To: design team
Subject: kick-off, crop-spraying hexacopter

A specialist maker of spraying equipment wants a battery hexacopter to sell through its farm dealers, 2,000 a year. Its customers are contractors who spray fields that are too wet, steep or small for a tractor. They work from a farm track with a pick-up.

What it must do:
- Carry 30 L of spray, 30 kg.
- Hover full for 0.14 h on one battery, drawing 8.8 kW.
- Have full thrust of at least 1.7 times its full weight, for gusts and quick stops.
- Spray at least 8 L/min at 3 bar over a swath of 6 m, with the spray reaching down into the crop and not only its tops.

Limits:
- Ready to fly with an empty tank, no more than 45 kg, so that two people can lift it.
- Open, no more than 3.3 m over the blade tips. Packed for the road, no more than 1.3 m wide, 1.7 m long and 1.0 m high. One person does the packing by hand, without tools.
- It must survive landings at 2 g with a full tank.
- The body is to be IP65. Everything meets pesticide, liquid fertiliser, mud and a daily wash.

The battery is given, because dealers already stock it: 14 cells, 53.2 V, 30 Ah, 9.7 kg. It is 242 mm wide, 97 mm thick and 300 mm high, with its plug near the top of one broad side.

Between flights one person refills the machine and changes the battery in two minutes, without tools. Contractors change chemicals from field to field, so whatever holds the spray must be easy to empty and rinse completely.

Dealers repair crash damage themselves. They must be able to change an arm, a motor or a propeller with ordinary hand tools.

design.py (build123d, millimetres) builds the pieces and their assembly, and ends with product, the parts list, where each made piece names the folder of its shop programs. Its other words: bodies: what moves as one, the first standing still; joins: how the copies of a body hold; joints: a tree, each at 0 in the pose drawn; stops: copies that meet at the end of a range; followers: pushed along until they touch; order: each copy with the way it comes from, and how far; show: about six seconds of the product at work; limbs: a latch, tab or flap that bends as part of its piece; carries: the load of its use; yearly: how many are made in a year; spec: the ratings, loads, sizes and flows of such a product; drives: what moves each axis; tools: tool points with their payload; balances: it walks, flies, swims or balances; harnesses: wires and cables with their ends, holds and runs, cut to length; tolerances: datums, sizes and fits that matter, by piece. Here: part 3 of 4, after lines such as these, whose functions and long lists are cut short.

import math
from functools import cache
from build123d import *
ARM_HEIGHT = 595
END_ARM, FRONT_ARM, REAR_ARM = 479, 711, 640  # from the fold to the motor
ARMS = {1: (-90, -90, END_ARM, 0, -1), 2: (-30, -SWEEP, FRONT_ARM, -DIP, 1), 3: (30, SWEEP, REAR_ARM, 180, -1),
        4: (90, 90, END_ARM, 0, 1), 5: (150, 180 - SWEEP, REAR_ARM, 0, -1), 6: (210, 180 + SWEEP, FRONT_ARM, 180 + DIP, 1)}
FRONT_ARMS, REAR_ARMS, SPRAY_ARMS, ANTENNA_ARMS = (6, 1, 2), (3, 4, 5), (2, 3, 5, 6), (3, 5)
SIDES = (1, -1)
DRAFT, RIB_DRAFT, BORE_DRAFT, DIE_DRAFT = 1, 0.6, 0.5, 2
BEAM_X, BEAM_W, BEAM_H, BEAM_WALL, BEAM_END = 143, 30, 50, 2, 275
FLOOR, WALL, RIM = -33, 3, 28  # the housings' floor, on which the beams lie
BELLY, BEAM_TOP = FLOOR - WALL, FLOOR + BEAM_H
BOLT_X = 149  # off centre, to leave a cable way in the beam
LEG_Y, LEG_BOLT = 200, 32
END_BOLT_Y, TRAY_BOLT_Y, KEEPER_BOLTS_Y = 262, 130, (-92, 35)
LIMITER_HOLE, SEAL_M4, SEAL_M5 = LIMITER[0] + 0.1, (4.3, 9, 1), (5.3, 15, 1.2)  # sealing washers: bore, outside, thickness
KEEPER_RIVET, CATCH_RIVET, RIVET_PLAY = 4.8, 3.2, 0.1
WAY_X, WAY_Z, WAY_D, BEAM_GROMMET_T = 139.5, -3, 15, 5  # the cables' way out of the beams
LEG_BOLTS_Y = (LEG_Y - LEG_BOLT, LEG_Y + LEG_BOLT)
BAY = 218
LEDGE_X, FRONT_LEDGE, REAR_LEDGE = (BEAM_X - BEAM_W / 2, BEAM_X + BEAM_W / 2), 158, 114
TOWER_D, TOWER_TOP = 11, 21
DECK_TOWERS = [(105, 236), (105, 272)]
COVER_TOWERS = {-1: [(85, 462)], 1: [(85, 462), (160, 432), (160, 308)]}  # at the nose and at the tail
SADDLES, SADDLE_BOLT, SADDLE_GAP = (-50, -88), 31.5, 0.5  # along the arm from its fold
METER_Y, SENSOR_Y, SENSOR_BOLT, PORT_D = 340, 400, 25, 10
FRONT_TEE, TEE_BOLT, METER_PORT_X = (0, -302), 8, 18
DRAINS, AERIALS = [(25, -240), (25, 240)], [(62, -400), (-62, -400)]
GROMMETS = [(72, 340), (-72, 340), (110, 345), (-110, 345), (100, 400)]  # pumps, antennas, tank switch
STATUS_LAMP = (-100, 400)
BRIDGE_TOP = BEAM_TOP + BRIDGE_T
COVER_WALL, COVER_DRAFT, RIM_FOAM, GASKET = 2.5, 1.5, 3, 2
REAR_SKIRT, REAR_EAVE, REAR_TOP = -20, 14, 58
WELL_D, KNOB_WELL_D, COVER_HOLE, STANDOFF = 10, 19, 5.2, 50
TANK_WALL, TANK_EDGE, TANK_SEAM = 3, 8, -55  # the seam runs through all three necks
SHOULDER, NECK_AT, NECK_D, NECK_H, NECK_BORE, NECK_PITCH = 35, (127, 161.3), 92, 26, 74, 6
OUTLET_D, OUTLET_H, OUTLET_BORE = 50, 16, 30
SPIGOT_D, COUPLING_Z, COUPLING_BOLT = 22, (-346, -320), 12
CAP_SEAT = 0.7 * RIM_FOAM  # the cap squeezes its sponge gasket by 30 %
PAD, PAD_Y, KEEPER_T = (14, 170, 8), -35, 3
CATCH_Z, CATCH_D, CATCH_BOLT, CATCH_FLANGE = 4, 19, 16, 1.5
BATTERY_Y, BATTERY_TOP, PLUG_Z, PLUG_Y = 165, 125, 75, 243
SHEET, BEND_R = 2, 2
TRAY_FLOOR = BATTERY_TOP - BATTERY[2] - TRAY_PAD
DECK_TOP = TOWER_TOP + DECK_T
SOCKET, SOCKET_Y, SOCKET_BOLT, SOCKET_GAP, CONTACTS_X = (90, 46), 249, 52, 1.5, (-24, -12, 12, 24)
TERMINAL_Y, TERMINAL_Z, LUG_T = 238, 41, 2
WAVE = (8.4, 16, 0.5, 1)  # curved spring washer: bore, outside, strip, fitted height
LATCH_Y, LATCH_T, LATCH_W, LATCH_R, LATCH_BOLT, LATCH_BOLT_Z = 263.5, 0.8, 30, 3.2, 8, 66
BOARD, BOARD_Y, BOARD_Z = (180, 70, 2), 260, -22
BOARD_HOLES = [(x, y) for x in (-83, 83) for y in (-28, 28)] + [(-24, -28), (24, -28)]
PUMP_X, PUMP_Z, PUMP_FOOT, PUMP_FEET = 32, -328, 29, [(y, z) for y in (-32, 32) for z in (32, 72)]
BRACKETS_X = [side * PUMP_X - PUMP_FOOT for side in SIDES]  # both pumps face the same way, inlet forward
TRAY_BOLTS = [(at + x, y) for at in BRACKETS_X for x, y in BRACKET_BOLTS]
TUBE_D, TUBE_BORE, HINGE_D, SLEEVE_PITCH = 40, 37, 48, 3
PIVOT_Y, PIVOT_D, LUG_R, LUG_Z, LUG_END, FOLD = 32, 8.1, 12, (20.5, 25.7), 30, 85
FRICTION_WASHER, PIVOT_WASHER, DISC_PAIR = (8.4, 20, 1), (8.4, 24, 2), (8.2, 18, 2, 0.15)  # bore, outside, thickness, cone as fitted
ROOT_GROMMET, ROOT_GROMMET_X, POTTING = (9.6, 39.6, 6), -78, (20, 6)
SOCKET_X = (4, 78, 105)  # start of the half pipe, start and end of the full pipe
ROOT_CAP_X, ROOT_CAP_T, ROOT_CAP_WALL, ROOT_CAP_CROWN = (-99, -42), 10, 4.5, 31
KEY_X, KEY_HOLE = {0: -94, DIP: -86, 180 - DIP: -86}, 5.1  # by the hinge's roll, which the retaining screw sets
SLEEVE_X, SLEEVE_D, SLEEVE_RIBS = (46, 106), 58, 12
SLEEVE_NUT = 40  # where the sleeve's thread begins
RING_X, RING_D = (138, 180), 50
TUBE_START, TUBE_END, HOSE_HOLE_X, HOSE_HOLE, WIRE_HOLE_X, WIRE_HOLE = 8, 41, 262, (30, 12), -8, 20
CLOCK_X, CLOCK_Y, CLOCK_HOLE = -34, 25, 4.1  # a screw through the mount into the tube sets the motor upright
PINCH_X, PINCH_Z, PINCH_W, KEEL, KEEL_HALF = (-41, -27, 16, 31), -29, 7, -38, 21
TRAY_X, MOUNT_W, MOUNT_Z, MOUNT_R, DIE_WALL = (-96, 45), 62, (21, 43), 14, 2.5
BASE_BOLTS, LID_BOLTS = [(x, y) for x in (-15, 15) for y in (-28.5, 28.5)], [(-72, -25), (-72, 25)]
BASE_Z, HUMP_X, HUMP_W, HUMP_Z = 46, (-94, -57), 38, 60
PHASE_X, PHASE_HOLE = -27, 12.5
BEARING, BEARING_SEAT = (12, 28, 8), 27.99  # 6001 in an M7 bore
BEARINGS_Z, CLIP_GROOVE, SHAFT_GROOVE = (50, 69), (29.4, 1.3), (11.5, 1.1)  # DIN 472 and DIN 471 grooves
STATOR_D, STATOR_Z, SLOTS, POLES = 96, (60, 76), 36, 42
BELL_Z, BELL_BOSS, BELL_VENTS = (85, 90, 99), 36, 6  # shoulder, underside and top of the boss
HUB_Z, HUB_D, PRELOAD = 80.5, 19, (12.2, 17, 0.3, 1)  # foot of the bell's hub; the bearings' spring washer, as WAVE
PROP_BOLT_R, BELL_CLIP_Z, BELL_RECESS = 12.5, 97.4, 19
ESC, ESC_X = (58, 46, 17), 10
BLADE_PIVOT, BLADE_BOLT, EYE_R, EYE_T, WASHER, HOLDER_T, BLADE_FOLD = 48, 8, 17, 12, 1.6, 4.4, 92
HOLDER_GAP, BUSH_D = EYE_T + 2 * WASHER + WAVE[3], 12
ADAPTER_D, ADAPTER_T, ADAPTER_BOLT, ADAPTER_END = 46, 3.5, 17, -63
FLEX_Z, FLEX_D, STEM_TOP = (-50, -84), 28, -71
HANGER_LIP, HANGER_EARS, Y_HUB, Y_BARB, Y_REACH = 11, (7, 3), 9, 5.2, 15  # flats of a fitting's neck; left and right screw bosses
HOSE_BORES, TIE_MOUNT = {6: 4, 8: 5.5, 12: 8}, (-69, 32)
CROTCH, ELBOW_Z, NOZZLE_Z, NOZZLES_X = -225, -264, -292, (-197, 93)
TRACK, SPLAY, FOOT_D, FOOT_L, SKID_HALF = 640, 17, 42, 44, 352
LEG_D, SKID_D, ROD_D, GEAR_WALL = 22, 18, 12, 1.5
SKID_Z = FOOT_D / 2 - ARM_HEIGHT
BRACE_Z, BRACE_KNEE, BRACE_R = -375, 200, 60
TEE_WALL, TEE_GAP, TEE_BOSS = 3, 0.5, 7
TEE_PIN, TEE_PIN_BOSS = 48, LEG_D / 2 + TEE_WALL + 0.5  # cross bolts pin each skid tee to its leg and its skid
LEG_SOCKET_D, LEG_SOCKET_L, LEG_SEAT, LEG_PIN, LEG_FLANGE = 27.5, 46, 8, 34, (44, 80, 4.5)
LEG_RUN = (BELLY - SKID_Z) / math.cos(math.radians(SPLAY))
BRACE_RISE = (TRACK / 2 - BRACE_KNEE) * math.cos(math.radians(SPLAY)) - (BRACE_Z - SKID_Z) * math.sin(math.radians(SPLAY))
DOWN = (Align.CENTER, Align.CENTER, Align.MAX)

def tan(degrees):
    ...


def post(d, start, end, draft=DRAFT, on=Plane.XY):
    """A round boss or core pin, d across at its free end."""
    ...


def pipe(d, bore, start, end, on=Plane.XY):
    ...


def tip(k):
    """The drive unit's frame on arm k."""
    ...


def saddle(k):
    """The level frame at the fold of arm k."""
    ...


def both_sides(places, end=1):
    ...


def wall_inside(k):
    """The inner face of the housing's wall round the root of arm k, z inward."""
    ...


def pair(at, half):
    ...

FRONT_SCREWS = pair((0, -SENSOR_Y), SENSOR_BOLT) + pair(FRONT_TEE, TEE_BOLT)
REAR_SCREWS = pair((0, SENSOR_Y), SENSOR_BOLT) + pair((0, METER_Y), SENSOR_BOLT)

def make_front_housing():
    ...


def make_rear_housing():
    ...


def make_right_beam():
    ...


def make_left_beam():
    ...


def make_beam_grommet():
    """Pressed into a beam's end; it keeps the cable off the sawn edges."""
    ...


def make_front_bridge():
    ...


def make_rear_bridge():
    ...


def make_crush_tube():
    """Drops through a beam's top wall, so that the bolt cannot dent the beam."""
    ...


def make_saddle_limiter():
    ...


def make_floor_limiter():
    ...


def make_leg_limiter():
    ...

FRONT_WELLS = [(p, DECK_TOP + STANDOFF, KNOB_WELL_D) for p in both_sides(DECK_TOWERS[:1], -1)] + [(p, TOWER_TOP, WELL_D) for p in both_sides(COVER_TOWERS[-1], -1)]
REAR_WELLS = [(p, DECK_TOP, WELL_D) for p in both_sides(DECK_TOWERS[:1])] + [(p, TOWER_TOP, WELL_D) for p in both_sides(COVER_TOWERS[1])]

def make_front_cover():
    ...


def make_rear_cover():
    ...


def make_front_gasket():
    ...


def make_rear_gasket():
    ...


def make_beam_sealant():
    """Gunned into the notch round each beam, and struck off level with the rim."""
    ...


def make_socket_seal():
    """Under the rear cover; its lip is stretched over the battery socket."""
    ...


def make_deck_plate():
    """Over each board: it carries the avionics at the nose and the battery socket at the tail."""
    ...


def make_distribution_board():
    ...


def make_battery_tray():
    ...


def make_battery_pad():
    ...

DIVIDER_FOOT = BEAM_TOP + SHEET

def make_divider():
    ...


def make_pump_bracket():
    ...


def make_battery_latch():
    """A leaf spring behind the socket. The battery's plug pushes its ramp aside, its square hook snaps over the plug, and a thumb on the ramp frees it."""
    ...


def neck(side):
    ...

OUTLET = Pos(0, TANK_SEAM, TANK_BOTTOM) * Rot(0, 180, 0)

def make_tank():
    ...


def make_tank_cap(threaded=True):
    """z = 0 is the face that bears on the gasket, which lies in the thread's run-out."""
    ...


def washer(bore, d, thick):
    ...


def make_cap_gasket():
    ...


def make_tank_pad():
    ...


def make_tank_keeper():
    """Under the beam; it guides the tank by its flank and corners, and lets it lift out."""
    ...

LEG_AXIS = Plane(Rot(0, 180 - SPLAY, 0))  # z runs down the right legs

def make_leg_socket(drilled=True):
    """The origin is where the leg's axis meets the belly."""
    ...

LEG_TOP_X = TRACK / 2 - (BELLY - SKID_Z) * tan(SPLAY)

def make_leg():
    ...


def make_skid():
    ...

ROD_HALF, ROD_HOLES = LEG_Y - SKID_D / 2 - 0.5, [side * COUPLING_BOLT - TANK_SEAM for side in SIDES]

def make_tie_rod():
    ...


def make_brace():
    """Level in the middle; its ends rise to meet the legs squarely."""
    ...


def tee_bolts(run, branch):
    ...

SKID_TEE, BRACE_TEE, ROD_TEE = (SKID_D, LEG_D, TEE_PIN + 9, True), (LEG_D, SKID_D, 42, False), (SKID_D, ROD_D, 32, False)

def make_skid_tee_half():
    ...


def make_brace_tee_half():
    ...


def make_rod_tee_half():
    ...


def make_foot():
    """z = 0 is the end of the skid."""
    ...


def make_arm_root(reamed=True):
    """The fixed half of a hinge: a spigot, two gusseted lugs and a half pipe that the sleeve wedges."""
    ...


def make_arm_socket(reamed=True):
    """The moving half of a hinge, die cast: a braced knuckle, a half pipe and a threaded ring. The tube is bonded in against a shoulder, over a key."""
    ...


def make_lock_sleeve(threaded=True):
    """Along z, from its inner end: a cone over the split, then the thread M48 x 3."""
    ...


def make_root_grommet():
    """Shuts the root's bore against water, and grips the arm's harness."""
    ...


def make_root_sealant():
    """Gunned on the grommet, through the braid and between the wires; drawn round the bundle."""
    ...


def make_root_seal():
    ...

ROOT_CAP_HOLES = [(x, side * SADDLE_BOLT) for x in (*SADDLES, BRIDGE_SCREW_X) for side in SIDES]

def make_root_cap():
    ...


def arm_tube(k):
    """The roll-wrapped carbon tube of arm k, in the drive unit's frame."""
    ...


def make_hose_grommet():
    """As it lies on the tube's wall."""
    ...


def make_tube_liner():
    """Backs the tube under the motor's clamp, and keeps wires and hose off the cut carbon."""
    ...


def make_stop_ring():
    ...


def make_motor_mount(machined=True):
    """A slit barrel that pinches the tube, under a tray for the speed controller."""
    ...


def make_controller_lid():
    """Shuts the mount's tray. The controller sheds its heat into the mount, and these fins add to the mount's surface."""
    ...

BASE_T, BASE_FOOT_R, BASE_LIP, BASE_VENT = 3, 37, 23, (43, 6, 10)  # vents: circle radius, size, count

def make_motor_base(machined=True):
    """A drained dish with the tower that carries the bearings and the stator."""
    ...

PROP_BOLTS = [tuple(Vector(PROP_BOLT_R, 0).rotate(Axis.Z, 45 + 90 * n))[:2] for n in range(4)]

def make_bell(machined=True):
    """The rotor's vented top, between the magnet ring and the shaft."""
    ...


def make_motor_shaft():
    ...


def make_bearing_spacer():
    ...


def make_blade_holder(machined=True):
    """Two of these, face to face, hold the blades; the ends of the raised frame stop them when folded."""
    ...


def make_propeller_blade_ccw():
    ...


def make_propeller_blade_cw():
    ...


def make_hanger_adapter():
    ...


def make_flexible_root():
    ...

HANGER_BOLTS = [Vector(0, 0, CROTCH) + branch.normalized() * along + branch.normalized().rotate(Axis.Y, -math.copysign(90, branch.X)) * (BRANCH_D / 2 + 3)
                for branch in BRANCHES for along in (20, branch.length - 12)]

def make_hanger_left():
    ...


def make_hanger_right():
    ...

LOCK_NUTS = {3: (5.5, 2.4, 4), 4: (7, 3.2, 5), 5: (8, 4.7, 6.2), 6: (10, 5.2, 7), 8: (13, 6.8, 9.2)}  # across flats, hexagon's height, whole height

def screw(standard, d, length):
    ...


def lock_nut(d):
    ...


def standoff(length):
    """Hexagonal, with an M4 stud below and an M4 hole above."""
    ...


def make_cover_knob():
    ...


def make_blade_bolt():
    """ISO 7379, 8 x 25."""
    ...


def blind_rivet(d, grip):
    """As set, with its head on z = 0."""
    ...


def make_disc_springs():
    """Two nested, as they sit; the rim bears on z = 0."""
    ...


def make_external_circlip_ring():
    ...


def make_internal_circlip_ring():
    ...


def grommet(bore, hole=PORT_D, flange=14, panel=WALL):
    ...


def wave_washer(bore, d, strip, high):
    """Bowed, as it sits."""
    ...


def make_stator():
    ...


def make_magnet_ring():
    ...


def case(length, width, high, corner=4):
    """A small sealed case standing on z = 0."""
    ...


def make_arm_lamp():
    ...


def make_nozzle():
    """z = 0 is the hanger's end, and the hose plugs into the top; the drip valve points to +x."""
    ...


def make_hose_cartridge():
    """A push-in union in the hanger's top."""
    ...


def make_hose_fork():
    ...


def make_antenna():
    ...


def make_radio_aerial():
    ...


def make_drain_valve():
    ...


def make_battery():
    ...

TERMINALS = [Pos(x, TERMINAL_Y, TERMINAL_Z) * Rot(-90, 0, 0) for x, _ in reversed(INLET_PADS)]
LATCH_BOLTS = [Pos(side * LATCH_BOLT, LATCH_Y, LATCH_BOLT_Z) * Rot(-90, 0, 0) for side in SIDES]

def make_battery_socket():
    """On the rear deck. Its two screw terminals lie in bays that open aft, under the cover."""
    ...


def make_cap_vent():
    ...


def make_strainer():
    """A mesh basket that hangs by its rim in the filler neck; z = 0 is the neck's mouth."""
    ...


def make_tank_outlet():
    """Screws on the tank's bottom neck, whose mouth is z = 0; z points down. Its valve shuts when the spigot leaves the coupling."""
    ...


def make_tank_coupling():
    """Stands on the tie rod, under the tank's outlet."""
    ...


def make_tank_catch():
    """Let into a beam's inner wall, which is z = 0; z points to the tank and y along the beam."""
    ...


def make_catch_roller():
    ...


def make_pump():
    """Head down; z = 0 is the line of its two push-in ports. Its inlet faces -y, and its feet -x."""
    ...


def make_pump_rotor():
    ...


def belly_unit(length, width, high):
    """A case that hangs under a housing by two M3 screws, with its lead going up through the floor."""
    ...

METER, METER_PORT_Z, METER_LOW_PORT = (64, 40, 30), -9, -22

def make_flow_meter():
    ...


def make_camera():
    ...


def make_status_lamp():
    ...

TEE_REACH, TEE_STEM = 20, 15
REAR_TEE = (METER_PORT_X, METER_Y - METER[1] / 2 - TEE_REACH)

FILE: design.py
def make_hose_tee():
    """Under a housing's floor; the inlet points to +y."""
    with BuildPart() as tee:
        add(case(24, 10, -8, 2))
        with Locations((0, 0, METER_PORT_Z)):
            add(post(12, -TEE_REACH, TEE_REACH, 0, Plane.YZ))
            add(post(14, 0, TEE_REACH, 0, Plane.ZX))
            add(post(HOSE_BORES[6], -TEE_REACH, TEE_REACH, 0, Plane.YZ), mode=Mode.SUBTRACT)
            add(post(HOSE_BORES[8], -1, TEE_REACH, 0, Plane.ZX), mode=Mode.SUBTRACT)
        with Locations(*pair((0, 0), TEE_BOLT)):
            Cylinder(3 / 2, 6, align=DOWN, mode=Mode.SUBTRACT)
    return tee.part


def make_stem_tee():
    """Its stem, toward +y, plugs straight into the flow meter."""
    with BuildPart() as tee:
        add(post(12, -TEE_REACH, TEE_REACH, 0, Plane.YZ))
        add(post(8, 0, TEE_REACH + TEE_STEM, 0, Plane.ZX))
        add(post(HOSE_BORES[6], -TEE_REACH, TEE_REACH, 0, Plane.YZ), mode=Mode.SUBTRACT)
        add(post(HOSE_BORES[8], -1, TEE_REACH + TEE_STEM, 0, Plane.ZX), mode=Mode.SUBTRACT)
    return tee.part


TIE_BRIDGE = 4.8


def make_tie_mount():
    """Self-adhesive; a cable tie passes its bridge along y."""
    with BuildPart() as mount:
        add(case(19, 19, -1.5, 2))
        Box(10, 6, TIE_BRIDGE, align=DOWN)
        with Locations((0, 0, -1.5)):
            Box(5.5, 6, 1.8, align=DOWN, mode=Mode.SUBTRACT)
    return mount.part


# Cases on the decks: size and place
AVIONICS = {"Flight controller": ((54, 72, 18), (0, -292)), "Power module": ((40, 44, 16), (-62, -300)),
            "Radio receiver": ((36, 44, 12), (62, -300)), "RTK receiver": ((60, 40, 14), (0, 304))}
# Their sockets and leads: plug, place, bearing of the way out
SOCKETS = {"Flight controller": {"nose": ("JST GH 4", (27, 22), 0), "tail": ("JST PHD 2x8", (-27, 22), 180), "power": ("JST XH 3", (-14, -36), -90), "radio": ("JST PH 4", (14, -36), -90)},
           "Power module": {"in": ("lead", (-10, 22), 90), "out": ("lead", (0, -22), -90)},
           "Radio receiver": {"control": ("lead", (-8, -22), -90), "video": ("JST GH 4", (8, -22), -90), "aerial 1": ("SMA", (24, -14), 0), "aerial 2": ("SMA", (24, 2), 0)},
           "RTK receiver": {"data": ("JST GH 4", (-30, -10), 180), "antenna 1": ("SMA", (18, 26), 90), "antenna 2": ("SMA", (-18, 26), 90)}}
PLUG_ROOM = {"JST GH 4": (3, 6.4, 4.4), "JST PH 2": (4.5, 6, 4.7), "JST PH 4": (4.5, 10, 4.7), "JST PHD 2x8": (4.5, 18, 5.2), "JST XH 3": (6, 10, 6)}  # deep, wide, high


def avionics(name):
    size = AVIONICS[name][0]
    with BuildPart() as box:
        add(case(*size))
        for plug, at, bearing in SOCKETS[name].values():
            with Locations(Pos(*at, size[2] / 2) * Rot(0, 0, bearing)):
                if plug == "SMA":
                    add(post(6.35, -6, 0, 0, Plane.YZ))
                elif plug != "lead":
                    Box(*PLUG_ROOM[plug], align=(Align.MAX, Align.CENTER, Align.CENTER), mode=Mode.SUBTRACT)
    return box.part


# Places, in the body's frame

BODY = Pos(0, 0, ARM_HEIGHT)
FLIP = Rot(180, 0, 0)


def hinge(k):
    return saddle(k) * Rot(ARMS[k][3], 0, 0)


def turned_over(k):
    return Rot(180 * (ARMS[k][3] > 90), 0, 0)


def pivot(k):
    """On the pivot of arm k, z upward."""
    return hinge(k) * Pos(0, PIVOT_Y, 0) * turned_over(k)


def level(places, z):
    return [Pos(x, y, z) for x, y in places]


def on(frames, *places):
    return [frame * place for frame in frames for place in places]


TIPS, SADDLE_FRAMES, HINGES, PIVOTS = ([frame(k) for k in ARMS] for frame in (tip, saddle, hinge, pivot))
HANGERS = [tip(k) for k in SPRAY_ARMS]
MAIN_X, MAIN_TIES_Y = -136, (68, -30, -114)  # the hose to the front nozzles
TIE_MOUNTS = [*[saddle(k) * turned_over(k) * Pos(*TIE_MOUNT) * turned_over(k) * Pos(0, 0, BELLY) for k in SPRAY_ARMS],
              *[Pos(MAIN_X, y, BELLY) * Rot(0, 0, -90) for y in MAIN_TIES_Y], Plane((PUMP_X + 25, BATTERY_Y, PUMP_Z + 30), x_dir=(0, 1, 0), z_dir=(-1, 0, 0)).location]
NECKS = [neck(side) * Pos(0, 0, NECK_H) for side in SIDES]
LEG_TOPS = [Pos(side * LEG_TOP_X, y, BELLY) * Rot(0, 0, 90 - 90 * side) for y in (-LEG_Y, LEG_Y) for side in SIDES]
LEGS = on(LEG_TOPS, LEG_AXIS.location)
LEG_WALL = LEG_SOCKET_D / 2 + (LEG_SOCKET_L - LEG_PIN + 4) * tan(DRAFT)
BRACE_DROP = (BELLY - BRACE_Z - BRACE_RISE * math.sin(math.radians(SPLAY))) / math.cos(math.radians(SPLAY))
SKID_TEES = on(LEGS, Plane((0, 0, LEG_RUN), x_dir=(0, 1, 0), z_dir=(-1, 0, 0)).location)
BRACE_TEES = [leg * Plane((0, 0, BRACE_DROP), x_dir=(0, 0, side), z_dir=(0, side, 0)).location for leg, side in zip(LEGS, SIDES * 2)]
ROD_TEES = [Pos(0, -LEG_Y, BRACE_Z), Pos(0, LEG_Y, BRACE_Z) * Rot(0, 0, 180)]
TEE_SCREWS = [place for frames, size in ((SKID_TEES, SKID_TEE), (BRACE_TEES, BRACE_TEE), (ROD_TEES, ROD_TEE)) for place in on(frames, *level(tee_bolts(*size[:2]), 0))]
BACK_TO_BACK = (Pos(), Rot(0, 180, 0))
SKIDS = [Pos(side * TRACK / 2, 0, SKID_Z) * Rot(0, -side * SPLAY, 0) * Rot(90, 0, 0) for side in SIDES]
HOLDER_Z = BELL_Z[2]
BLADE_Z = HOLDER_Z + HOLDER_T + WASHER + EYE_T / 2
HUBS = [tip(k) * Rot(0, 0, ARMS[k][0] - ARMS[k][1] + 90) for k in ARMS]
BLADES = on(HUBS, Pos(BLADE_PIVOT, 0, 0), Rot(0, 0, 180) * Pos(BLADE_PIVOT, 0, 0))
BOARDS = [Pos(0, -BOARD_Y, BOARD_Z), Pos(0, BOARD_Y, BOARD_Z) * Rot(0, 0, 180)]
PUMPS = [Pos(side * PUMP_X, BATTERY_Y, PUMP_Z) for side in SIDES]
PUMP_BOLTS = [Pos(x, BATTERY_Y + y, PUMP_Z + z) * Rot(0, 90, 0) for x in BRACKETS_X for y, z in PUMP_FEET]
CATCHES = [Pos(side * LEDGE_X[0], TANK_SEAM, CATCH_Z) * Rot(0, -90 * side, 0) for side in SIDES]
CATCH_RIVETS = on(CATCHES, *[Pos(0, side * CATCH_BOLT, CATCH_FLANGE) for side in SIDES])
KEEPER_RIVETS = [Pos(side * BOLT_X, y, BELLY) * FLIP for side in SIDES for y in KEEPER_BOLTS_Y]
BEAM_ENDS = [Pos(side * BEAM_X, end * (BEAM_END - BEAM_GROMMET_T / 2), FLOOR + BEAM_H / 2) * Rot(90, 90 - 90 * side, 0) for end in (-1, 1) for side in SIDES]
PIVOT_ENDS, PIVOT_STACK = on(PIVOTS, FLIP, Pos()), LUG_Z[1] + PIVOT_WASHER[2] + sum(DISC_PAIR[2:])
WELLS = [Pos(*place, seat + COVER_WALL) for place, seat, _ in FRONT_WELLS + REAR_WELLS]
# Bolts through the beams: y, the face under the head, the face under the nut.
SOCKET_UNDER = BELLY - LEG_FLANGE[2]
LONG_BOLTS = [(-LEG_BOLTS_Y[1], BRIDGE_TOP, SOCKET_UNDER), (LEG_BOLTS_Y[0], DIVIDER_FOOT, SOCKET_UNDER), (LEG_BOLTS_Y[1], BRIDGE_TOP, SOCKET_UNDER)]
SHORT_BOLTS = [(-END_BOLT_Y, BRIDGE_TOP, BELLY), (-LEG_BOLTS_Y[0], BEAM_TOP, SOCKET_UNDER), (TRAY_BOLT_Y, DIVIDER_FOOT + SHEET, BELLY), (END_BOLT_Y, BRIDGE_TOP, BELLY)]
BEAM_FEET = [Pos(side * BOLT_X, y, z) for y, _, z in LONG_BOLTS + SHORT_BOLTS for side in SIDES]
SADDLE_FEET = on(SADDLE_FRAMES, *[Pos(x, y, BELLY) for x in SADDLES for y in (-SADDLE_BOLT, SADDLE_BOLT)])


def copies(piece, places=(Pos(),)):
    return [BODY * place * piece for place in places]


if __name__ == "__main__":
    assembly = Compound(children=[
        *copies(make_front_housing()),  # Front housing
        *copies(make_rear_housing()),  # Rear housing
        *copies(make_right_beam(), [Pos(BEAM_X, 0, FLOOR + BEAM_H / 2)]),  # Right beam
        *copies(make_left_beam(), [Pos(-BEAM_X, 0, FLOOR + BEAM_H / 2)]),  # Left beam
        *copies(make_front_bridge(), [Pos(0, 0, BEAM_TOP)]),  # Front bridge
        *copies(make_rear_bridge(), [Pos(0, 0, BEAM_TOP)]),  # Rear bridge
        *copies(make_crush_tube(), level(both_sides([(BOLT_X, y) for y, _, _ in LONG_BOLTS + SHORT_BOLTS]), FLOOR + BEAM_WALL)),  # Crush tube
        *copies(make_saddle_limiter(), SADDLE_FEET),  # Saddle limiter
        *copies(make_floor_limiter(), [foot for foot in BEAM_FEET if foot.position.Z == BELLY]),  # Floor limiter
        *copies(make_leg_limiter(), [foot for foot in BEAM_FEET if foot.position.Z < BELLY]),  # Leg limiter
        *copies(make_beam_grommet(), BEAM_ENDS),  # Beam grommet
        *copies(make_front_cover()),  # Front cover
        *copies(make_rear_cover()),  # Rear cover
        *copies(make_front_gasket(), [Pos(0, 0, RIM)]),  # Front gasket
        *copies(make_rear_gasket(), [Pos(0, 0, RIM)]),  # Rear gasket
        *copies(make_beam_sealant(), level(both_sides([(BEAM_X, end * (BAY + WALL / 2 + 0.5)) for end in (-1, 1)]), 0)),  # Beam sealant
        *copies(make_root_seal(), [wall_inside(k) for k in ARMS]),  # Root seal
        *copies(make_socket_seal(), [Pos(0, 0, REAR_TOP - COVER_WALL - GASKET)]),  # Socket seal
        *copies(make_deck_plate(), [Pos(0, 0, TOWER_TOP) * Rot(0, 0, turn) for turn in (180, 0)]),  # Deck plate
        *copies(make_distribution_board(), BOARDS),  # Distribution board
        *copies(make_battery_tray()),  # Battery tray

        *copies(make_battery_pad(), [Pos(0, 0, TRAY_FLOOR)]),  # Battery pad
        *copies(make_divider()),  # Divider
        *copies(make_pump_bracket(), [Pos(x, 0, 0) for x in BRACKETS_X]),  # Pump bracket
        *copies(make_battery_latch()),  # Battery latch
        *copies(make_tank()),  # Tank
        *copies(make_tank_cap(), on(NECKS, Pos(0, 0, CAP_SEAT))),  # Tank cap
        *copies(make_cap_gasket(), on(NECKS, Pos(0, 0, CAP_SEAT - RIM_FOAM))),  # Cap gasket
        *copies(make_tank_pad(), level(both_sides([(BEAM_X - BEAM_W / 2 + PAD[0] / 2 + 1, PAD_Y)]), BEAM_TOP)),  # Tank pad
        *copies(make_tank_keeper(), on([Pos(0, 0, FLOOR - KEEPER_T / 2)], *BACK_TO_BACK)),  # Tank keeper
        *copies(make_leg_socket(), LEG_TOPS),  # Leg socket
        *copies(make_leg(), LEGS),  # Leg
        *copies(make_skid(), SKIDS),  # Skid
        *copies(make_brace(), level([(0, -LEG_Y), (0, LEG_Y)], BRACE_Z)),  # Brace
        *copies(make_tie_rod(), [Pos(0, 0, BRACE_Z) * Rot(90, 0, 0)]),  # Tie rod
        *copies(make_skid_tee_half(), on(SKID_TEES, *BACK_TO_BACK)),  # Skid tee half
        *copies(make_brace_tee_half(), on(BRACE_TEES, *BACK_TO_BACK)),  # Brace tee half
        *copies(make_rod_tee_half(), on(ROD_TEES, *BACK_TO_BACK)),  # Rod tee half
        *copies(make_foot(), on(SKIDS, Pos(0, 0, SKID_HALF), FLIP * Pos(0, 0, SKID_HALF))),  # Foot
        *copies(make_arm_root(), HINGES),  # Arm root
        *copies(make_root_grommet(), on(HINGES, Plane.YZ.offset(ROOT_GROMMET_X).location)),  # Root grommet
        *copies(make_root_sealant(), on(HINGES, Plane.YZ.offset(ROOT_GROMMET_X - POTTING[1]).location)),  # Root sealant
        *copies(make_root_cap(), SADDLE_FRAMES),  # Root cap
        *copies(make_arm_socket(), HINGES),  # Arm socket
        *copies(make_lock_sleeve(), on(HINGES, Plane.YZ.offset(SLEEVE_X[0]).location)),  # Lock sleeve
        *copies(make_stop_ring(), on(HINGES, Plane.YZ.location)),  # Stop ring
        *copies(arm_tube(1), [tip(1), tip(4)]),  # End arm tube
        *copies(arm_tube(2), [tip(2)]),  # Front arm tube
        *copies(arm_tube(6), [tip(6) * turned_over(6)]),  # Left front arm tube
        *copies(arm_tube(3), [tip(k) * turned_over(k) for k in (3, 5)]),  # Rear arm tube
        *copies(make_tube_liner(), TIPS),  # Tube liner
        *copies(make_hose_grommet(), [saddle(k) * turned_over(k) * Pos(HOSE_HOLE_X, 0, 0) for k in SPRAY_ARMS]),  # Hose grommet
        *copies(make_motor_mount(), TIPS),  # Motor mount
        *copies(make_controller_lid(), TIPS),  # Controller lid
        *copies(make_motor_base(), TIPS),  # Motor base
        *copies(make_bearing_spacer(), on(TIPS, Pos(0, 0, BEARINGS_Z[0] + BEARING[2]))),  # Bearing spacer
        *copies(make_motor_shaft(), HUBS),  # Motor shaft
        *copies(make_bell(), HUBS),  # Bell
        *copies(make_blade_holder(), on(HUBS, Pos(0, 0, HOLDER_Z), Pos(0, 0, HOLDER_Z + 2 * HOLDER_T + HOLDER_GAP) * FLIP)),  # Blade holder
        *copies(make_propeller_blade_ccw(), [place * Pos(0, 0, BLADE_Z) for n, place in enumerate(BLADES) if ARMS[n // 2 + 1][4] > 0]),  # Propeller blade CCW
        *copies(make_propeller_blade_cw(), [place * Pos(0, 0, BLADE_Z) for n, place in enumerate(BLADES) if ARMS[n // 2 + 1][4] < 0]),  # Propeller blade CW
        *copies(make_hanger_adapter(), HANGERS),  # Hanger adapter
        *copies(make_flexible_root(), HANGERS),  # Flexible root
        *copies(make_hanger_left(), HANGERS),  # Hanger left
        *copies(make_hanger_right(), HANGERS),  # Hanger right
        *copies(make_stator(), TIPS),  # Motor stator
        *copies(make_magnet_ring(), HUBS),  # Motor rotor
        *copies(washer(BEARING[0], 17.1, BEARING[2]), on(TIPS, *[Pos(0, 0, z) for z in BEARINGS_Z])),  # Bearing inner ring
        *copies(washer(17.2, *BEARING[1:]), on(TIPS, *[Pos(0, 0, z) for z in BEARINGS_Z])),  # Bearing outer ring
        *copies(make_external_circlip_ring(), on(TIPS, Pos(0, 0, BEARINGS_Z[0] - 1))),  # Shaft circlip
        *copies(make_external_circlip_ring(), on(TIPS, Pos(0, 0, BELL_CLIP_Z))),  # Bell circlip
        *copies(make_internal_circlip_ring(), on(TIPS, Pos(0, 0, BEARINGS_Z[1] + BEARING[2]))),  # Bore circlip
        *copies(wave_washer(*PRELOAD), on(TIPS, Pos(0, 0, BEARINGS_Z[1] + BEARING[2]))),  # Bearing spring washer
        *copies(case(*ESC), on(TIPS, Pos(ESC_X, 0, MOUNT_Z[0] + 3))),  # Speed controller
        *copies(make_arm_lamp(), TIPS),  # Arm lamp
        *copies(make_nozzle(), on(HANGERS, Pos(NOZZLES_X[0], 0, NOZZLE_Z) * Rot(0, 0, 180), Pos(NOZZLES_X[1], 0, NOZZLE_Z))),  # Nozzle
        *copies(make_hose_cartridge(), on(HANGERS, Pos(0, 0, STEM_TOP))),  # Hose cartridge
        *copies(make_hose_fork(), on(HANGERS, Pos(0, 0, CROTCH))),  # Hose fork
        *copies(washer(FLEX_D - 0.4, FLEX_D + 0.8, 7), on(HANGERS, Pos(0, 0, FLEX_Z[0] - 10), Pos(0, 0, FLEX_Z[1] + 3))),  # Hose clamp
        *copies(make_antenna(), [pivot(k) * Pos(0, 0, PIVOT_STACK + LOCK_NUTS[8][2]) for k in ANTENNA_ARMS]),  # Antenna
        *copies(make_radio_aerial(), level(AERIALS, BELLY)),  # Radio aerial
        *copies(make_drain_valve(), level(DRAINS, BELLY)),  # Drain valve
        *copies(make_battery()),  # Battery
        *copies(make_battery_socket()),  # Battery socket
        *copies(make_cap_vent(), on(NECKS, Pos(0, 0, CAP_SEAT))),  # Cap vent
        *copies(make_strainer(), NECKS),  # Strainer
        *copies(make_tank_outlet(), [OUTLET * Pos(0, 0, OUTLET_H)]),  # Tank outlet
        *copies(make_tank_coupling(), [Pos(0, TANK_SEAM, 0)]),  # Tank coupling
        *copies(make_tank_catch(), CATCHES),  # Tank catch
        *copies(make_catch_roller(), CATCHES),  # Catch roller
        *copies(make_pump(), PUMPS),  # Pump
        *copies(make_pump_rotor(), PUMPS),  # Pump shaft
        *copies(make_flow_meter(), [Pos(0, METER_Y, BELLY)]),  # Flow meter
        *copies(make_hose_tee(), level([FRONT_TEE], BELLY)),  # Hose tee
        *copies(make_stem_tee(), level([REAR_TEE], BELLY + METER_PORT_Z)),  # Stem tee
        *copies(belly_unit(76, 50, 18), [Pos(0, SENSOR_Y, BELLY)]),  # Radar
        *copies(make_camera(), [Pos(0, -SENSOR_Y, BELLY)]),  # Camera
        *copies(make_status_lamp(), level([STATUS_LAMP], BELLY)),  # Status lamp
        *copies(avionics("Flight controller"), level(AVIONICS["Flight controller"][1:], DECK_TOP)),  # Flight controller
        *copies(avionics("Power module"), level(AVIONICS["Power module"][1:], DECK_TOP)),  # Power module
        *copies(avionics("Radio receiver"), level(AVIONICS["Radio receiver"][1:], DECK_TOP)),  # Radio receiver
        *copies(avionics("RTK receiver"), level(AVIONICS["RTK receiver"][1:], DECK_TOP)),  # RTK receiver
        *copies(make_tie_mount(), TIE_MOUNTS),  # Tie mount
        *copies(grommet(4.3), level(GROMMETS[:2], BELLY)),  # Pump grommet
        *copies(grommet(1.7), level(GROMMETS[2:4], BELLY)),  # Antenna grommet
        *copies(grommet(2.6), level(GROMMETS[4:], BELLY)),  # Switch grommet
        *copies(grommet(10, PHASE_HOLE, 14.6, BASE_Z + BASE_T - MOUNT_Z[1]), on(TIPS, Pos(PHASE_X, 0, BASE_Z + BASE_T) * FLIP)),  # Phase grommet
        *copies(washer(10, 14, 3), on(TIPS, Pos(PHASE_X, 0, BASE_Z + BASE_T + 1.5))),  # Phase sealant
        *copies(pipe(5, 4, -8, 0), [place for end in (-1, 1) for place in level(both_sides([*DECK_TOWERS, *COVER_TOWERS[end]], end), TOWER_TOP)]),  # Insert
        *copies(standoff(STANDOFF), level(both_sides(DECK_TOWERS[:1], -1), DECK_TOP)),  # Cover standoff
        *copies(screw("ISO7380", 4, 8), on(LATCH_BOLTS, Pos(0, 0, LATCH_T))),  # Latch screw, thread lock
        *copies(screw("ISO4762", 6, 10), on(TERMINALS, Pos(0, 0, LUG_T))),  # Terminal screw, thread lock
        *copies(washer(*SEAL_M4), WELLS),  # Cover sealing washer
        *copies(make_cover_knob(), on(WELLS[:2], Pos(0, 0, SEAL_M4[2]))),  # Cover knob
        *copies(screw("ISO7380", 4, 12), on(WELLS[2:], Pos(0, 0, SEAL_M4[2]))),  # Cover screw
        *copies(screw("ISO7380", 4, 8), [place for end in (-1, 1) for place in level(both_sides(DECK_TOWERS[1:], end), DECK_TOP)]),  # Deck screw
        *copies(screw("ISO7380", 4, 12), level(pair((0, PLUG_Y), SOCKET_BOLT), DECK_TOP + 3)),  # Socket screw
        *copies(lock_nut(4), on(level(pair((0, PLUG_Y), SOCKET_BOLT), TOWER_TOP), FLIP)),  # Deck nut
        *copies(screw("TAPPING", 2.9, 9.5), on(BOARDS, *level(BOARD_HOLES, BOARD[2]))),  # Board screw
        *copies(screw("ISO7380", 3, 8), level(FRONT_SCREWS + REAR_SCREWS, FLOOR)),  # Floor screw
        *copies(screw("ISO4762", 5, 70), [Pos(side * BOLT_X, y, z) for y, z, _ in LONG_BOLTS for side in SIDES]),  # Leg bolt
        *copies(screw("ISO4762", 5, 70), [Pos(side * BOLT_X, y, z) for y, z, _ in SHORT_BOLTS for side in SIDES]),  # Beam bolt
        *copies(washer(*SEAL_M5), on(BEAM_FEET, FLIP)),  # Beam washer
        *copies(lock_nut(5), on(BEAM_FEET, FLIP * Pos(0, 0, SEAL_M5[2]))),  # Beam nut
        *copies(blind_rivet(KEEPER_RIVET, KEEPER_T + BEAM_WALL), KEEPER_RIVETS),  # Keeper rivet
        *copies(blind_rivet(CATCH_RIVET, CATCH_FLANGE + BEAM_WALL), CATCH_RIVETS),  # Catch rivet
        *copies(screw("ISO7380", 4, 12), level(TRAY_BOLTS, TRAY_FLOOR)),  # Bracket screw
        *copies(lock_nut(4), on(level(TRAY_BOLTS, TRAY_FLOOR - 2 * SHEET), FLIP)),  # Bracket nut
        *copies(screw("ISO4762", 3, 12), on(PUMP_BOLTS, Pos(0, 0, 4 + SHEET / 2))),  # Pump screw
        *copies(lock_nut(3), on(PUMP_BOLTS, FLIP * Pos(0, 0, SHEET / 2))),  # Pump nut
        *copies(screw("ISO4762", 4, 35), on(LEGS, Pos(0, 0, LEG_PIN) * Rot(90, 0, 0) * Pos(0, 0, LEG_WALL))),  # Leg screw
        *copies(lock_nut(4), on(LEGS, Pos(0, 0, LEG_PIN) * Rot(-90, 0, 0) * Pos(0, 0, LEG_WALL))),  # Leg nut
        *copies(screw("ISO4762", 3, 20), on(TEE_SCREWS, Pos(0, 0, TEE_BOSS))),  # Tee screw
        *copies(lock_nut(3), on(TEE_SCREWS, FLIP * Pos(0, 0, TEE_BOSS))),  # Tee nut
        *copies(screw("ISO4762", 3, 35), on(SKID_TEES, *[Pos(0, y, TEE_PIN_BOSS) for y in (0, TEE_PIN)])),  # Tee cross screw
        *copies(lock_nut(3), on(SKID_TEES, *[Pos(0, y, -TEE_PIN_BOSS) * FLIP for y in (0, TEE_PIN)])),  # Tee cross nut
        *copies(screw("ISO4762", 3, 20), [Pos(0, -z, BRACE_Z - ROD_D / 2) * FLIP for z in ROD_HOLES]),  # Coupling screw
        *copies(washer(*SEAL_M5), on(SADDLE_FEET, FLIP)),  # Saddle washer
        *copies(screw("ISO4762", 5, 55), on(SADDLE_FEET, FLIP * Pos(0, 0, SEAL_M5[2]))),  # Saddle bolt, thread lock
        *copies(screw("ISO7380", 5, 12), on(SADDLE_FRAMES, *level(ROOT_CAP_HOLES[4:], BRIDGE_TOP))),  # Bridge screw, thread lock
        *copies(screw("ISO7380", 5, 12), [saddle(k) * Pos(KEY_X[ARMS[k][3] % 180], 0, ROOT_CAP_CROWN) for k in ARMS]),  # Retaining screw, thread lock
        *copies(washer(*FRICTION_WASHER), on(PIVOT_ENDS, Pos(0, 0, LUG_Z[0] - FRICTION_WASHER[2]))),  # Friction washer
        *copies(washer(*PIVOT_WASHER), on(PIVOT_ENDS, Pos(0, 0, LUG_Z[1]))),  # Pivot washer
        *copies(make_disc_springs(), on(PIVOT_ENDS, Pos(0, 0, LUG_Z[1] + PIVOT_WASHER[2]))),  # Pivot disc springs
        *copies(screw("ISO4762", 8, 75), [pivot(k) * FLIP * Pos(0, 0, PIVOT_STACK) for k in ARMS if k not in ANTENNA_ARMS]),  # Pivot bolt
        *copies(screw("ISO4762", 8, 80), [pivot(k) * FLIP * Pos(0, 0, PIVOT_STACK) for k in ANTENNA_ARMS]),  # Long pivot bolt
        *copies(lock_nut(8), on(PIVOTS, Pos(0, 0, PIVOT_STACK))),  # Pivot nut
        *copies(screw("ISO4762", 4, 35), on(TIPS, *[Pos(x, KEEL_HALF - 1, PINCH_Z) * Rot(-90, 0, 0) for x in PINCH_X])),  # Pinch screw, thread lock
        *copies(screw("ISO7380", 4, 8), on(TIPS, Pos(CLOCK_X, CLOCK_Y, 0) * Rot(-90, 0, 0))),  # Clocking screw, thread lock
        *copies(screw("ISO4762", 4, 35), on(TIPS, *on(level(BASE_BOLTS, MOUNT_Z[0]), FLIP))),  # Motor screw, thread lock
        *copies(screw("ISO7380", 4, 12), on(TIPS, *level(LID_BOLTS, BASE_Z))),  # Lid screw, thread lock
        *copies(screw("ISO4762", 4, 35), on(HUBS, *level(PROP_BOLTS, HOLDER_Z + 2 * HOLDER_T + HOLDER_GAP))),  # Holder screw, thread lock
        *copies(washer(BLADE_BOLT + 0.05, BUSH_D + 0.04, EYE_T), on(BLADES, Pos(0, 0, BLADE_Z - EYE_T / 2))),  # Blade bush
        *copies(make_blade_bolt(), on(BLADES, Pos(0, 0, HOLDER_Z))),  # Shoulder screw
        *copies(washer(6.4, 12, WASHER), on(BLADES, Pos(0, 0, HOLDER_Z - WASHER))),  # Shoulder washer
        *copies(lock_nut(6), on(BLADES, Pos(0, 0, HOLDER_Z - WASHER) * FLIP)),  # Shoulder nut
        *copies(washer(8.4, 16, WASHER), on(BLADES, Pos(0, 0, HOLDER_Z + HOLDER_T), Pos(0, 0, BLADE_Z + EYE_T / 2))),  # Thrust washer
        *copies(wave_washer(*WAVE), on(BLADES, Pos(0, 0, BLADE_Z + EYE_T / 2 + WASHER))),  # Wave washer
        *copies(screw("ISO4762", 3, 10), on(HANGERS, *[Pos(0, y, KEEL - ADAPTER_T) * FLIP for y in (-ADAPTER_BOLT, ADAPTER_BOLT)])),  # Hanger screw, thread lock
        *copies(screw("TAPPING", 2.9, 9.5), on(HANGERS, *[Pos(at) * Rot(90, 0, 0) * Pos(0, 0, HANGER_EARS[1]) for at in HANGER_BOLTS])),  # Shell screw
    ])


def point(place, x=0, y=0, z=0):
    """A point of a local frame, in the product's frame."""
    return [round(v, 3) for v in (BODY * place * Pos(x, y, z)).position]


def way(place, x=0, y=0, z=0):
    return [round(v, 6) for v in (place * Pos(x, y, z)).position - place.position]


def made(name, material, finish, **more):
    return {name: {"folder": name.lower().replace(" ", "_"), "material": material, "finish": finish, **more}}


def unit(name, grams, finish="black plastic", material="PA6", **more):
    return {"bought": name, "grams": grams, "finish": finish, "material": material, **more}


def thread(male, d, pitch, start, end):
    return {"male": male, "d": d, "pitch": pitch, "from": list(start), "to": list(end)}


def tapped_pair(half, depth):
    return [thread(False, 3, 0.5, (x, 0, 0), (x, 0, -depth)) for x in (-half, half)]


def carbon_tube(length, more=""):
    cut = length - TUBE_START + TUBE_END
    return unit(f"carbon fibre tube {TUBE_D} x {TUBE_BORE} x {cut}, roll-wrapped, cut and cross-drilled by its maker{more}", round(0.28 * cut), "#101010 paint", "carbon fibre")


NYLON, DARK, ORANGE = "PA6-GF30", "#2b2b2d plastic", "#ff7d0a plastic"
ANODISED, COATED, ZINC_FLAKE = "#242426 anodised", "#29292b paint", "#303032 zinc flake paint"
MOTOR = "frameless brushless outrunner motor 9616, 100 KV, 36 slots 42 poles, 14S, 4 N m rated, 8 N m peak, sensorless"
PUMP = "diaphragm pump with sensorless brushless motor and driver, opto-isolated input, 44 to 61 V 60 W, 5 L/min, 3.5 bar, 12 mm push-in ports"
CATCH = "let-in roller catch, stainless, 14 mm roller, 7 mm travel, sprung 60 to 90 N"
PIECES = {
    **made("Front housing", NYLON, DARK), **made("Rear housing", NYLON, DARK),
    **made("Right beam", "aluminium 6061-T6", ANODISED), **made("Left beam", "aluminium 6061-T6", ANODISED),
    **made("Front bridge", "aluminium 6061-T6", ANODISED), **made("Rear bridge", "aluminium 6061-T6", ANODISED),
    **made("Front cover", "ASA", ORANGE), **made("Rear cover", "ASA", ORANGE), **made("Front gasket", "foam", "black rubber"), **made("Rear gasket", "foam", "black rubber"),
    **made("Crush tube", "aluminium 6061-T6", "aluminium"), **made("Root seal", "rubber EPDM", "black rubber"), **made("Socket seal", "rubber EPDM", "black rubber"),
    **made("Saddle limiter", "aluminium 6061-T6", "aluminium"), **made("Floor limiter", "aluminium 6061-T6", "aluminium"), **made("Leg limiter", "aluminium 6061-T6", "aluminium"),
    **made("Beam grommet", "rubber EPDM", "black rubber"), **made("Tube liner", "PA6", "#333335 plastic"),
    **made("Deck plate", "aluminium 6061-T6", ANODISED), **made("Distribution board", "FR4", "black plastic"),
    **made("Battery tray", "aluminium 5052-H32", ANODISED), **made("Battery pad", "rubber EPDM", "black rubber"), **made("Divider", "aluminium 5052-H32", ANODISED),
    **made("Pump bracket", "aluminium 5052-H32", ANODISED), **made("Battery latch", "stainless spring steel 301", "stainless steel", flexible=True),
    **made("Tank", "HDPE", "#f2f2f2 plastic"), **made("Tank cap", "PP", "#3c3835 plastic"),
    **made("Cap gasket", "foam", "black rubber"), **made("Tank pad", "foam", "black rubber"), **made("Tank keeper", "aluminium 5052-H32", ANODISED),
    **made("Leg socket", NYLON, DARK), **made("Leg", "aluminium 6061-T6", ANODISED), **made("Skid", "aluminium 6061-T6", ANODISED),
    **made("Brace", "aluminium 6061-T4", ANODISED), **made("Tie rod", "aluminium 6061-T6", ANODISED),
    **made("Skid tee half", NYLON, DARK), **made("Brace tee half", NYLON, DARK), **made("Rod tee half", NYLON, DARK), **made("Foot", "rubber EPDM", "black rubber"),
    **made("Arm root", NYLON, DARK), **made("Root grommet", "silicone", "black rubber"),
    **made("Arm socket", "aluminium A380", COATED, threads=[thread(True, HINGE_D, SLEEVE_PITCH, (SOCKET_X[2], 0, 0), (SOCKET_X[1], 0, 0))]),
    **made("Lock sleeve", NYLON, DARK, threads=[thread(False, HINGE_D, SLEEVE_PITCH, (0, 0, SLEEVE_NUT), (0, 0, SLEEVE_X[1] - SLEEVE_X[0]))]),
    **made("Root cap", "aluminium 6063-T6", "aluminium"), **made("Stop ring", "PA6", "#333335 plastic"),
    **made("Motor mount", "aluminium A380", COATED), **made("Controller lid", "aluminium A380", COATED), **made("Motor base", "aluminium A380", COATED),
    **made("Bearing spacer", "aluminium 6061-T6", "aluminium"), **made("Motor shaft", "stainless steel 316", "stainless steel"),
    **made("Bell", "aluminium A380", COATED), **made("Blade holder", "aluminium A380", COATED),
    **made("Propeller blade CCW", NYLON, "#3a3a3c plastic"), **made("Propeller blade CW", NYLON, "#3a3a3c plastic"),
    **made("Hanger adapter", NYLON, DARK), **made("Flexible root", "silicone", "black rubber"), **made("Hanger left", NYLON, DARK), **made("Hanger right", NYLON, DARK),
    "End arm tube": carbon_tube(END_ARM), "Front arm tube": carbon_tube(FRONT_ARM), "Left front arm tube": carbon_tube(FRONT_ARM, ", keyed left"), "Rear arm tube": carbon_tube(REAR_ARM),
    "Motor stator": unit(MOTOR, 420, "copper", "electrical steel"), "Motor rotor": unit(MOTOR, 150, COATED, "steel"),
    "Bearing inner ring": {"bought": "BEARING 6001"}, "Bearing outer ring": {"bought": "BEARING 6001"},  # sealed (2RS), drawn as two plain rings
    **dict.fromkeys(("Shaft circlip", "Bell circlip"), unit("shaft circlip DIN 471 12 x 1, groove 11.5 x 1.1", 0.5, "blackened spring steel", "spring steel", flexible=True)),
    "Bore circlip": unit("bore circlip DIN 472 28 x 1.2, groove 29.4 x 1.3", 1.8, "blackened spring steel", "spring steel", flexible=True),
    "Speed controller": unit("potted field-oriented speed controller, 65 V 100 A, opto-isolated throttle", 110, "aluminium", "aluminium"),
    "Arm lamp": unit("LED position lamp for 40 mm tube, 5 V 1 W", 25, DARK, "PC"),
    "Nozzle": unit("flat fan spray nozzle 110-03 with diaphragm drip valve and 6 mm push-in port, 1.2 L/min at 3 bar", 28, DARK),
    "Hose cartridge": unit("push-in bulkhead union for 6 mm hose", 5), "Hose fork": unit("barbed Y piece for 6 x 4 hose", 1, material="acetal (POM)"),
    "Hose clamp": unit("stepless hose clamp 28 x 7", 3, "blackened steel", "stainless steel 304", flexible=True),  # crimped at an ear
    "Antenna": unit("helical RTK GNSS antenna with M8 foot", 22, DARK, "ASA", threads=[thread(False, 8, 1.25, (0, 0, 0), (0, 0, 12))]),
    "Radio aerial": unit("2.4 GHz whip aerial, snap-in for a 10 mm hole, with coax lead", 7, DARK, "TPE"),
    "Drain valve": unit("snap-in duckbill drain valve for a 10 mm hole", 0.8, "black rubber", "silicone"),
    "Battery": unit("plug-in lithium battery 14S 53.2 V 30 Ah with BMS protection, fuse and thermistor", 9700, "#8f989e plastic", "PC"),
    "Battery socket": unit("blade battery socket 300 A, 460 A for 10 s, with anti-spark switch and M6 screw terminals", 170,
                           threads=[thread(False, d, pitch, place.position, (place * Pos(0, 0, -10)).position) for places, d, pitch in ((TERMINALS, 6, 1), (LATCH_BOLTS, 4, 0.7)) for place in places]),
    "Cap vent": unit("tank vent valve, 12 mm push-in", 2, material="PP"), "Strainer": unit("filler strainer basket 74 mm, 50 mesh", 20, "white plastic", "PP"),
    "Tank outlet": unit("screw-on tank outlet, 50 x 6 thread, with strainer and self-closing valve", 45, material="PP"),
    "Tank coupling": unit("dry-break tank coupling with empty switch and two 12 mm push-in ports", 60, material="PP",
                          threads=[thread(False, 3, 0.5, *[(0, side * COUPLING_BOLT, BRACE_Z + ROD_D / 2 + z) for z in (0, 10)]) for side in SIDES]),
    "Tank catch": unit(CATCH, 22, "stainless steel", "stainless steel 304"), "Catch roller": unit(CATCH, 6, material="acetal (POM)"),
    "Pump": unit(PUMP, 300), "Pump shaft": unit(PUMP, 88, "steel", "steel"),
    "Flow meter": unit("two-channel turbine flow meter, 5 V, 0.3 to 8 L/min", 70, threads=tapped_pair(SENSOR_BOLT, 7)),
    "Hose tee": unit("push-in reducing tee 8 to 6 mm with mounting foot", 10, material="acetal (POM)", threads=tapped_pair(TEE_BOLT, 6)),
    "Stem tee": unit("push-in reducing tee, 8 mm stem to 6 mm hose", 7, material="acetal (POM)"),
    "Radar": unit("24 GHz terrain radar, 5 V 1.5 W", 85, threads=tapped_pair(SENSOR_BOLT, 7)),
    "Camera": unit("FPV camera in its bracket, 5 V 1 W", 50, threads=tapped_pair(SENSOR_BOLT, 7)),
    "Status lamp": unit("LED status lamp 5 V 0.5 W", 12, "clear", "PC"),
    "Flight controller": unit("agricultural flight controller with IMU, barometer and CAN hub, 5 V 3 W", 90, "aluminium", "aluminium"),
    "Power module": unit("power module 65 V to 5 V 5 A with voltage sensing", 45, "aluminium", "aluminium"),
    "Radio receiver": unit("2.4 GHz radio receiver and video link, 5 V 2 W", 30, material="ABS"),
    "RTK receiver": unit("dual-antenna RTK receiver, 5 V 1.5 W", 55, material="ABS"),
    "Tie mount": unit("adhesive cable tie mount 19 x 19", 1),
    **{f"{name} grommet": unit(f"sealing grommet for a 10 mm hole, 3 mm panel, {d} mm cable", 0.8, "black rubber", "rubber EPDM") for name, d in (("Pump", 4.5), ("Antenna", 1.8), ("Switch", 2.8))},
    "Phase grommet": unit("grommet for a 12.5 mm hole, 6 mm panel, 10 mm bore", 0.8, "black rubber", "silicone"),
    "Hose grommet": unit("oval grommet for a 30 x 12 slot, 1.5 mm panel", 0.5, "black rubber", "rubber EPDM"),
    **{f"{name} sealant": unit(f"neutral-cure silicone sealant, {grams} g from the cartridge", grams, "black rubber", "silicone") for name, grams in (("Beam", 2), ("Root", 1.5), ("Phase", 0.5))},
    "Cover standoff": unit(f"hexagon standoff M4 x {STANDOFF}, male-female", 8, ANODISED, "aluminium",
                           threads=[thread(True, 4, 0.7, (0, 0, 0), (0, 0, -9)), thread(False, 4, 0.7, (0, 0, STANDOFF), (0, 0, STANDOFF - 12))]),
    "Cover knob": unit("knurled thumb screw M4 x 10, with collar, head 16 x 9.5", 8, "blackened steel", "stainless steel 304", threads=[thread(True, 4, 0.7, (0, 0, 0), (0, 0, -10))]),
    "Shoulder screw": unit("shoulder screw 8 x 25, M6, ISO 7379, 12.9", 17.1, ZINC_FLAKE, "alloy steel 12.9", threads=[thread(True, 6, 1, (0, 0, -2.6), (0, 0, -11))]),
    "Wave washer": unit("curved spring washer 8.4 x 16 x 0.5, 1.6 high when free", 0.6, "stainless steel", "stainless steel 301", flexible=True),
    "Bearing spring washer": unit("curved spring washer 12.2 x 17 x 0.3, 1.8 high when free", 0.3, "stainless steel", "stainless steel 301", flexible=True),
    "Pivot disc springs": unit("two nested disc springs 18 x 8.2 x 1, stainless, 2600 N", 3.2, "stainless steel", "stainless steel 301"),
    "Pivot washer": unit("large or penny washer ISO7093 M8, 24 x 2, zinc steel", 6.2, ZINC_FLAKE, "steel"),
    "Friction washer": unit("friction washer 8.4 x 20 x 1, moulded lining", 0.5, "#4a4038 plastic", "bakelite"),
    "Blade bush": unit("sintered bronze bush 8 x 12 x 12", 5, "bronze", "sintered bronze"),
    "Cover sealing washer": unit("sealing washer M4, 4.3 x 9 x 1, stainless with EPDM lip", 0.3, "stainless steel", "stainless steel 304"),
    **dict.fromkeys(("Beam washer", "Saddle washer"), unit("sealing washer M5, 5.3 x 15 x 1.2, stainless with EPDM lip", 1.3, ZINC_FLAKE, "stainless steel 304")),
    "Keeper rivet": unit("ISO 15977 blind rivet 4.8 x 10", 1.2, "aluminium", "aluminium", set=True),
    "Catch rivet": unit("ISO 15977 blind rivet 3.2 x 8", 0.4, "aluminium", "aluminium", set=True),
    "Insert": {"bought": "INSERT M4x8"}, "Thrust washer": {"bought": "NYLON M8"},
    **{name: {"bought": size, "material": "steel", "finish": ZINC_FLAKE} for size, names in {
        "ISO7089 M6": ["Shoulder washer"], "TAPPING 2.9x9.5": ["Board screw", "Shell screw"], "ISO7380 M3x8": ["Floor screw"],
        "ISO7380 M4x8": ["Deck screw", "Latch screw, thread lock", "Clocking screw, thread lock"], "ISO7380 M4x12": ["Cover screw", "Socket screw", "Bracket screw", "Lid screw, thread lock"],
        "ISO7380 M5x12": ["Bridge screw, thread lock", "Retaining screw, thread lock"],
        "ISO4762 M3x10": ["Hanger screw, thread lock"], "ISO4762 M3x12": ["Pump screw"], "ISO4762 M3x20": ["Tee screw", "Coupling screw"], "ISO4762 M3x35": ["Tee cross screw"],
        "ISO4762 M4x35": ["Holder screw, thread lock", "Leg screw", "Pinch screw, thread lock", "Motor screw, thread lock"],
        "ISO4762 M5x55": ["Saddle bolt, thread lock"], "ISO4762 M5x70": ["Leg bolt", "Beam bolt"], "ISO4762 M6x10": ["Terminal screw, thread lock"],
        "ISO4762 M8x75": ["Pivot bolt"], "ISO4762 M8x80": ["Long pivot bolt"],
        "ISO10511 M3": ["Pump nut", "Tee nut", "Tee cross nut"], "ISO10511 M4": ["Deck nut", "Bracket nut", "Leg nut"], "ISO7040 M5": ["Beam nut"],
        "ISO7040 M6": ["Shoulder nut"], "ISO7040 M8": ["Pivot nut"]}.items() for name in names},
}


def some(piece, first, last=None):
    """Copies first to last, or the first so many."""
    return [f"{piece}-{n}" for n in (range(first, last + 1) if last else range(1, first + 1))]


def share(piece, k, each=1):
    """The k-th lot of a piece's copies."""
    return some(piece, (k - 1) * each + 1, k * each)


TUBES = {1: "End arm tube-1", 2: "Front arm tube-1", 3: "Rear arm tube-1", 4: "End arm tube-2", 5: "Rear arm tube-2", 6: "Left front arm tube-1"}
PIVOT_BOLTS = {1: "Pivot bolt-1", 2: "Pivot bolt-2", 3: "Long pivot bolt-1", 4: "Pivot bolt-3", 5: "Long pivot bolt-2", 6: "Pivot bolt-4"}
SLEEVE_TURN, TUCK, TANK_LIFT = 360 * (RING_X[0] - SLEEVE_X[1]) // SLEEVE_PITCH, 135, 360

ABOVE, BELOW, AHEAD, ASTERN = [0, 0, 1], [0, 0, -1], [0, -1, 0], [0, 1, 0]
HERE = Pos()
BEAMS = ["Right beam-1", "Left beam-1"]
FLOOR_GROMMETS = [*some("Pump grommet", 2), *some("Antenna grommet", 2), "Switch grommet-1"]
FRONT_PLUGS = [*some("Radio aerial", 2), "Drain valve-1"]


def blades_of(k):
    return share("Propeller blade CCW" if ARMS[k][4] > 0 else "Propeller blade CW", (k + 1) // 2, 2)


def stowed(k):
    """The sleeve run back and both blades laid along the arm; those of the lower arms end up under the tail."""
    turn = ARMS[k][1] - ARMS[k][0]
    if ARMS[k][2] == FRONT_ARM:
        turn -= math.copysign(TUCK, turn)
    return {f"lock {k}": SLEEVE_TURN, f"rotor {k}": turn, f"blade {k}a": 90, f"blade {k}b": -90}


def put(names, source, travel=60, **more):
    return {"put": [names] if isinstance(names, str) else names, "from": source, "travel": travel, **more}


bodies, joints, stops, drives, followers = {"frame": []}, [], [], [], []
joins = [["Front gasket-1", "Front housing-1", "glue"], ["Rear gasket-1", "Rear housing-1", "glue"], ["Battery pad-1", "Battery tray-1", "glue"],
         ["Status lamp-1", "Rear housing-1", "glue"], ["Stem tee-1", "Flow meter-1", "press"],  # in the port's collet and O-ring
         *[[f"{name}-1", f"Deck plate-{1 + (place[1] > 0)}", "glue"] for name, (_, place) in AVIONICS.items()],  # damping foam tape, which peels off
         *[[name, "Front housing-1" if n < 6 else "Rear housing-1", "press"] for n, name in enumerate(some("Insert", 16))],  # knurled, and set hot
         *[[name, BEAMS[n % 2], "glue"] for n, name in enumerate(some("Beam sealant", 4))], ["Socket seal-1", "Rear cover-1", "glue"],
         *[[name, BEAMS[n % 2], "press"] for n, name in enumerate(some("Beam grommet", 4))],
         *[[name, BEAMS[n // 2], "stake"] for piece in ("Keeper rivet", "Catch rivet") for n, name in enumerate(some(piece, 4))],
         *[[name, "Tank keeper-2", "glue"] for name in some("Tie mount", 5, 7)], ["Tie mount-8", "Pump-1", "glue"],
         *[[name, f"Skid-{n // 2 + 1}", "press"] for n, name in enumerate(some("Foot", 4))],
         *[[name, "Front housing-1", "snap"] for name in FRONT_PLUGS], *[[name, "Rear housing-1", "snap"] for name in (*FLOOR_GROMMETS, "Drain valve-2")]]

for k in ARMS:
    arm, rotor = f"arm {k}", f"rotor {k}"
    bodies[arm] = [TUBES[k], *[f"{name}-{k}" for name in ("Arm socket", "Stop ring", "Tube liner", "Motor mount", "Clocking screw, thread lock", "Controller lid", "Motor base", "Bearing spacer",
                                                         "Motor stator", "Bore circlip", "Speed controller", "Phase grommet", "Phase sealant", "Arm lamp")],
                   *share("Bearing outer ring", k, 2), *share("Pinch screw, thread lock", k, 4), *share("Motor screw, thread lock", k, 4), *share("Lid screw, thread lock", k, 2)]
    bodies[f"sleeve {k}"] = [f"Lock sleeve-{k}"]
    bodies[rotor] = [*[f"{name}-{k}" for name in ("Bell", "Motor shaft", "Motor rotor", "Shaft circlip", "Bell circlip", "Bearing spring washer")],
                     *share("Holder screw, thread lock", k, 4), *share("Thrust washer", k, 4),
                     *[copy for name in ("Bearing inner ring", "Blade holder", "Shoulder screw", "Shoulder washer", "Shoulder nut", "Wave washer") for copy in share(name, k, 2)]]
    joins += [[f"Root grommet-{k}", f"Arm root-{k}", "press"], [f"Root sealant-{k}", f"Root grommet-{k}", "glue"], [TUBES[k], f"Arm socket-{k}", "glue"], [f"Tube liner-{k}", TUBES[k], "glue"],
              [f"Root seal-{k}", "Front housing-1" if k in FRONT_ARMS else "Rear housing-1", "glue"],
              [f"Phase grommet-{k}", f"Controller lid-{k}", "snap"], [f"Phase sealant-{k}", f"Phase grommet-{k}", "glue"],
              [f"Stop ring-{k}", TUBES[k], "glue"], [f"Motor mount-{k}", TUBES[k], "clamp"], [f"Arm lamp-{k}", TUBES[k], "glue"],  # the lamp in soft silicone
              [f"Speed controller-{k}", f"Motor mount-{k}", "glue"], [f"Motor stator-{k}", f"Motor base-{k}", "glue"],  # thermal silicone; retaining compound
              [f"Motor rotor-{k}", f"Bell-{k}", "glue"], [f"Motor shaft-{k}", f"Bell-{k}", "press"],
              *[[ring, f"Motor base-{k}", "press"] for ring in share("Bearing outer ring", k, 2)], *[[ring, f"Motor shaft-{k}", "glue"] for ring in share("Bearing inner ring", k, 2)]]
    joints += [{"name": f"fold {k}", "type": "hinge", "on": "frame", "moves": arm, "at": point(pivot(k)), "axis": way(hinge(k), z=1), "range": [0, FOLD],
                "after": stowed(k), "holds_by": [f"Friction washer-{2 * k}", f"Arm socket-{k}"]},  # for flight, the sleeve locks it
               {"name": f"lock {k}", "type": "screw", "on": arm, "moves": f"sleeve {k}", "at": point(hinge(k), SLEEVE_X[0]), "axis": way(hinge(k), 1),
                "pitch": SLEEVE_PITCH, "range": [0, SLEEVE_TURN], "comes_out": True},  # off its thread, it slides on to the stop ring
               {"name": rotor, "type": "hinge", "on": arm, "moves": rotor, "at": point(tip(k), z=STATOR_Z[0]), "axis": ABOVE}]
    stops += [{"joint": f"fold {k}", "at": angle, "between": [f"Arm socket-{k}", f"Arm root-{k}"]} for angle in (0, FOLD)]
    stops += [{"joint": f"lock {k}", "at": turn, "between": [f"Lock sleeve-{k}", f"{other}-{k}"]} for turn, other in ((0, "Arm root"), (SLEEVE_TURN, "Stop ring"))]
    drives.append({"joint": rotor, "by": [f"Motor stator-{k}", f"Motor rotor-{k}"], "rated": 4, "peak": 8, "speed": 4200 * 6})
    for letter, name, n in zip("ab", blades_of(k), (2 * k - 1, 2 * k)):
        joint = f"blade {k}{letter}"
        bodies[joint] = [name, f"Blade bush-{n}"]
        joins.append([f"Blade bush-{n}", name, "press"])
        joints.append({"name": joint, "type": "hinge", "on": rotor, "moves": joint, "at": point(BLADES[n - 1], z=BLADE_Z), "axis": ABOVE, "range": [-BLADE_FOLD, BLADE_FOLD],
                       "holds_by": [f"Thrust washer-{2 * n}", name]})  # the spring washer presses them together
        stops += [{"joint": joint, "at": angle, "between": [name, f"Blade holder-{2 * k - 1}"]} for angle in (-BLADE_FOLD, BLADE_FOLD)]
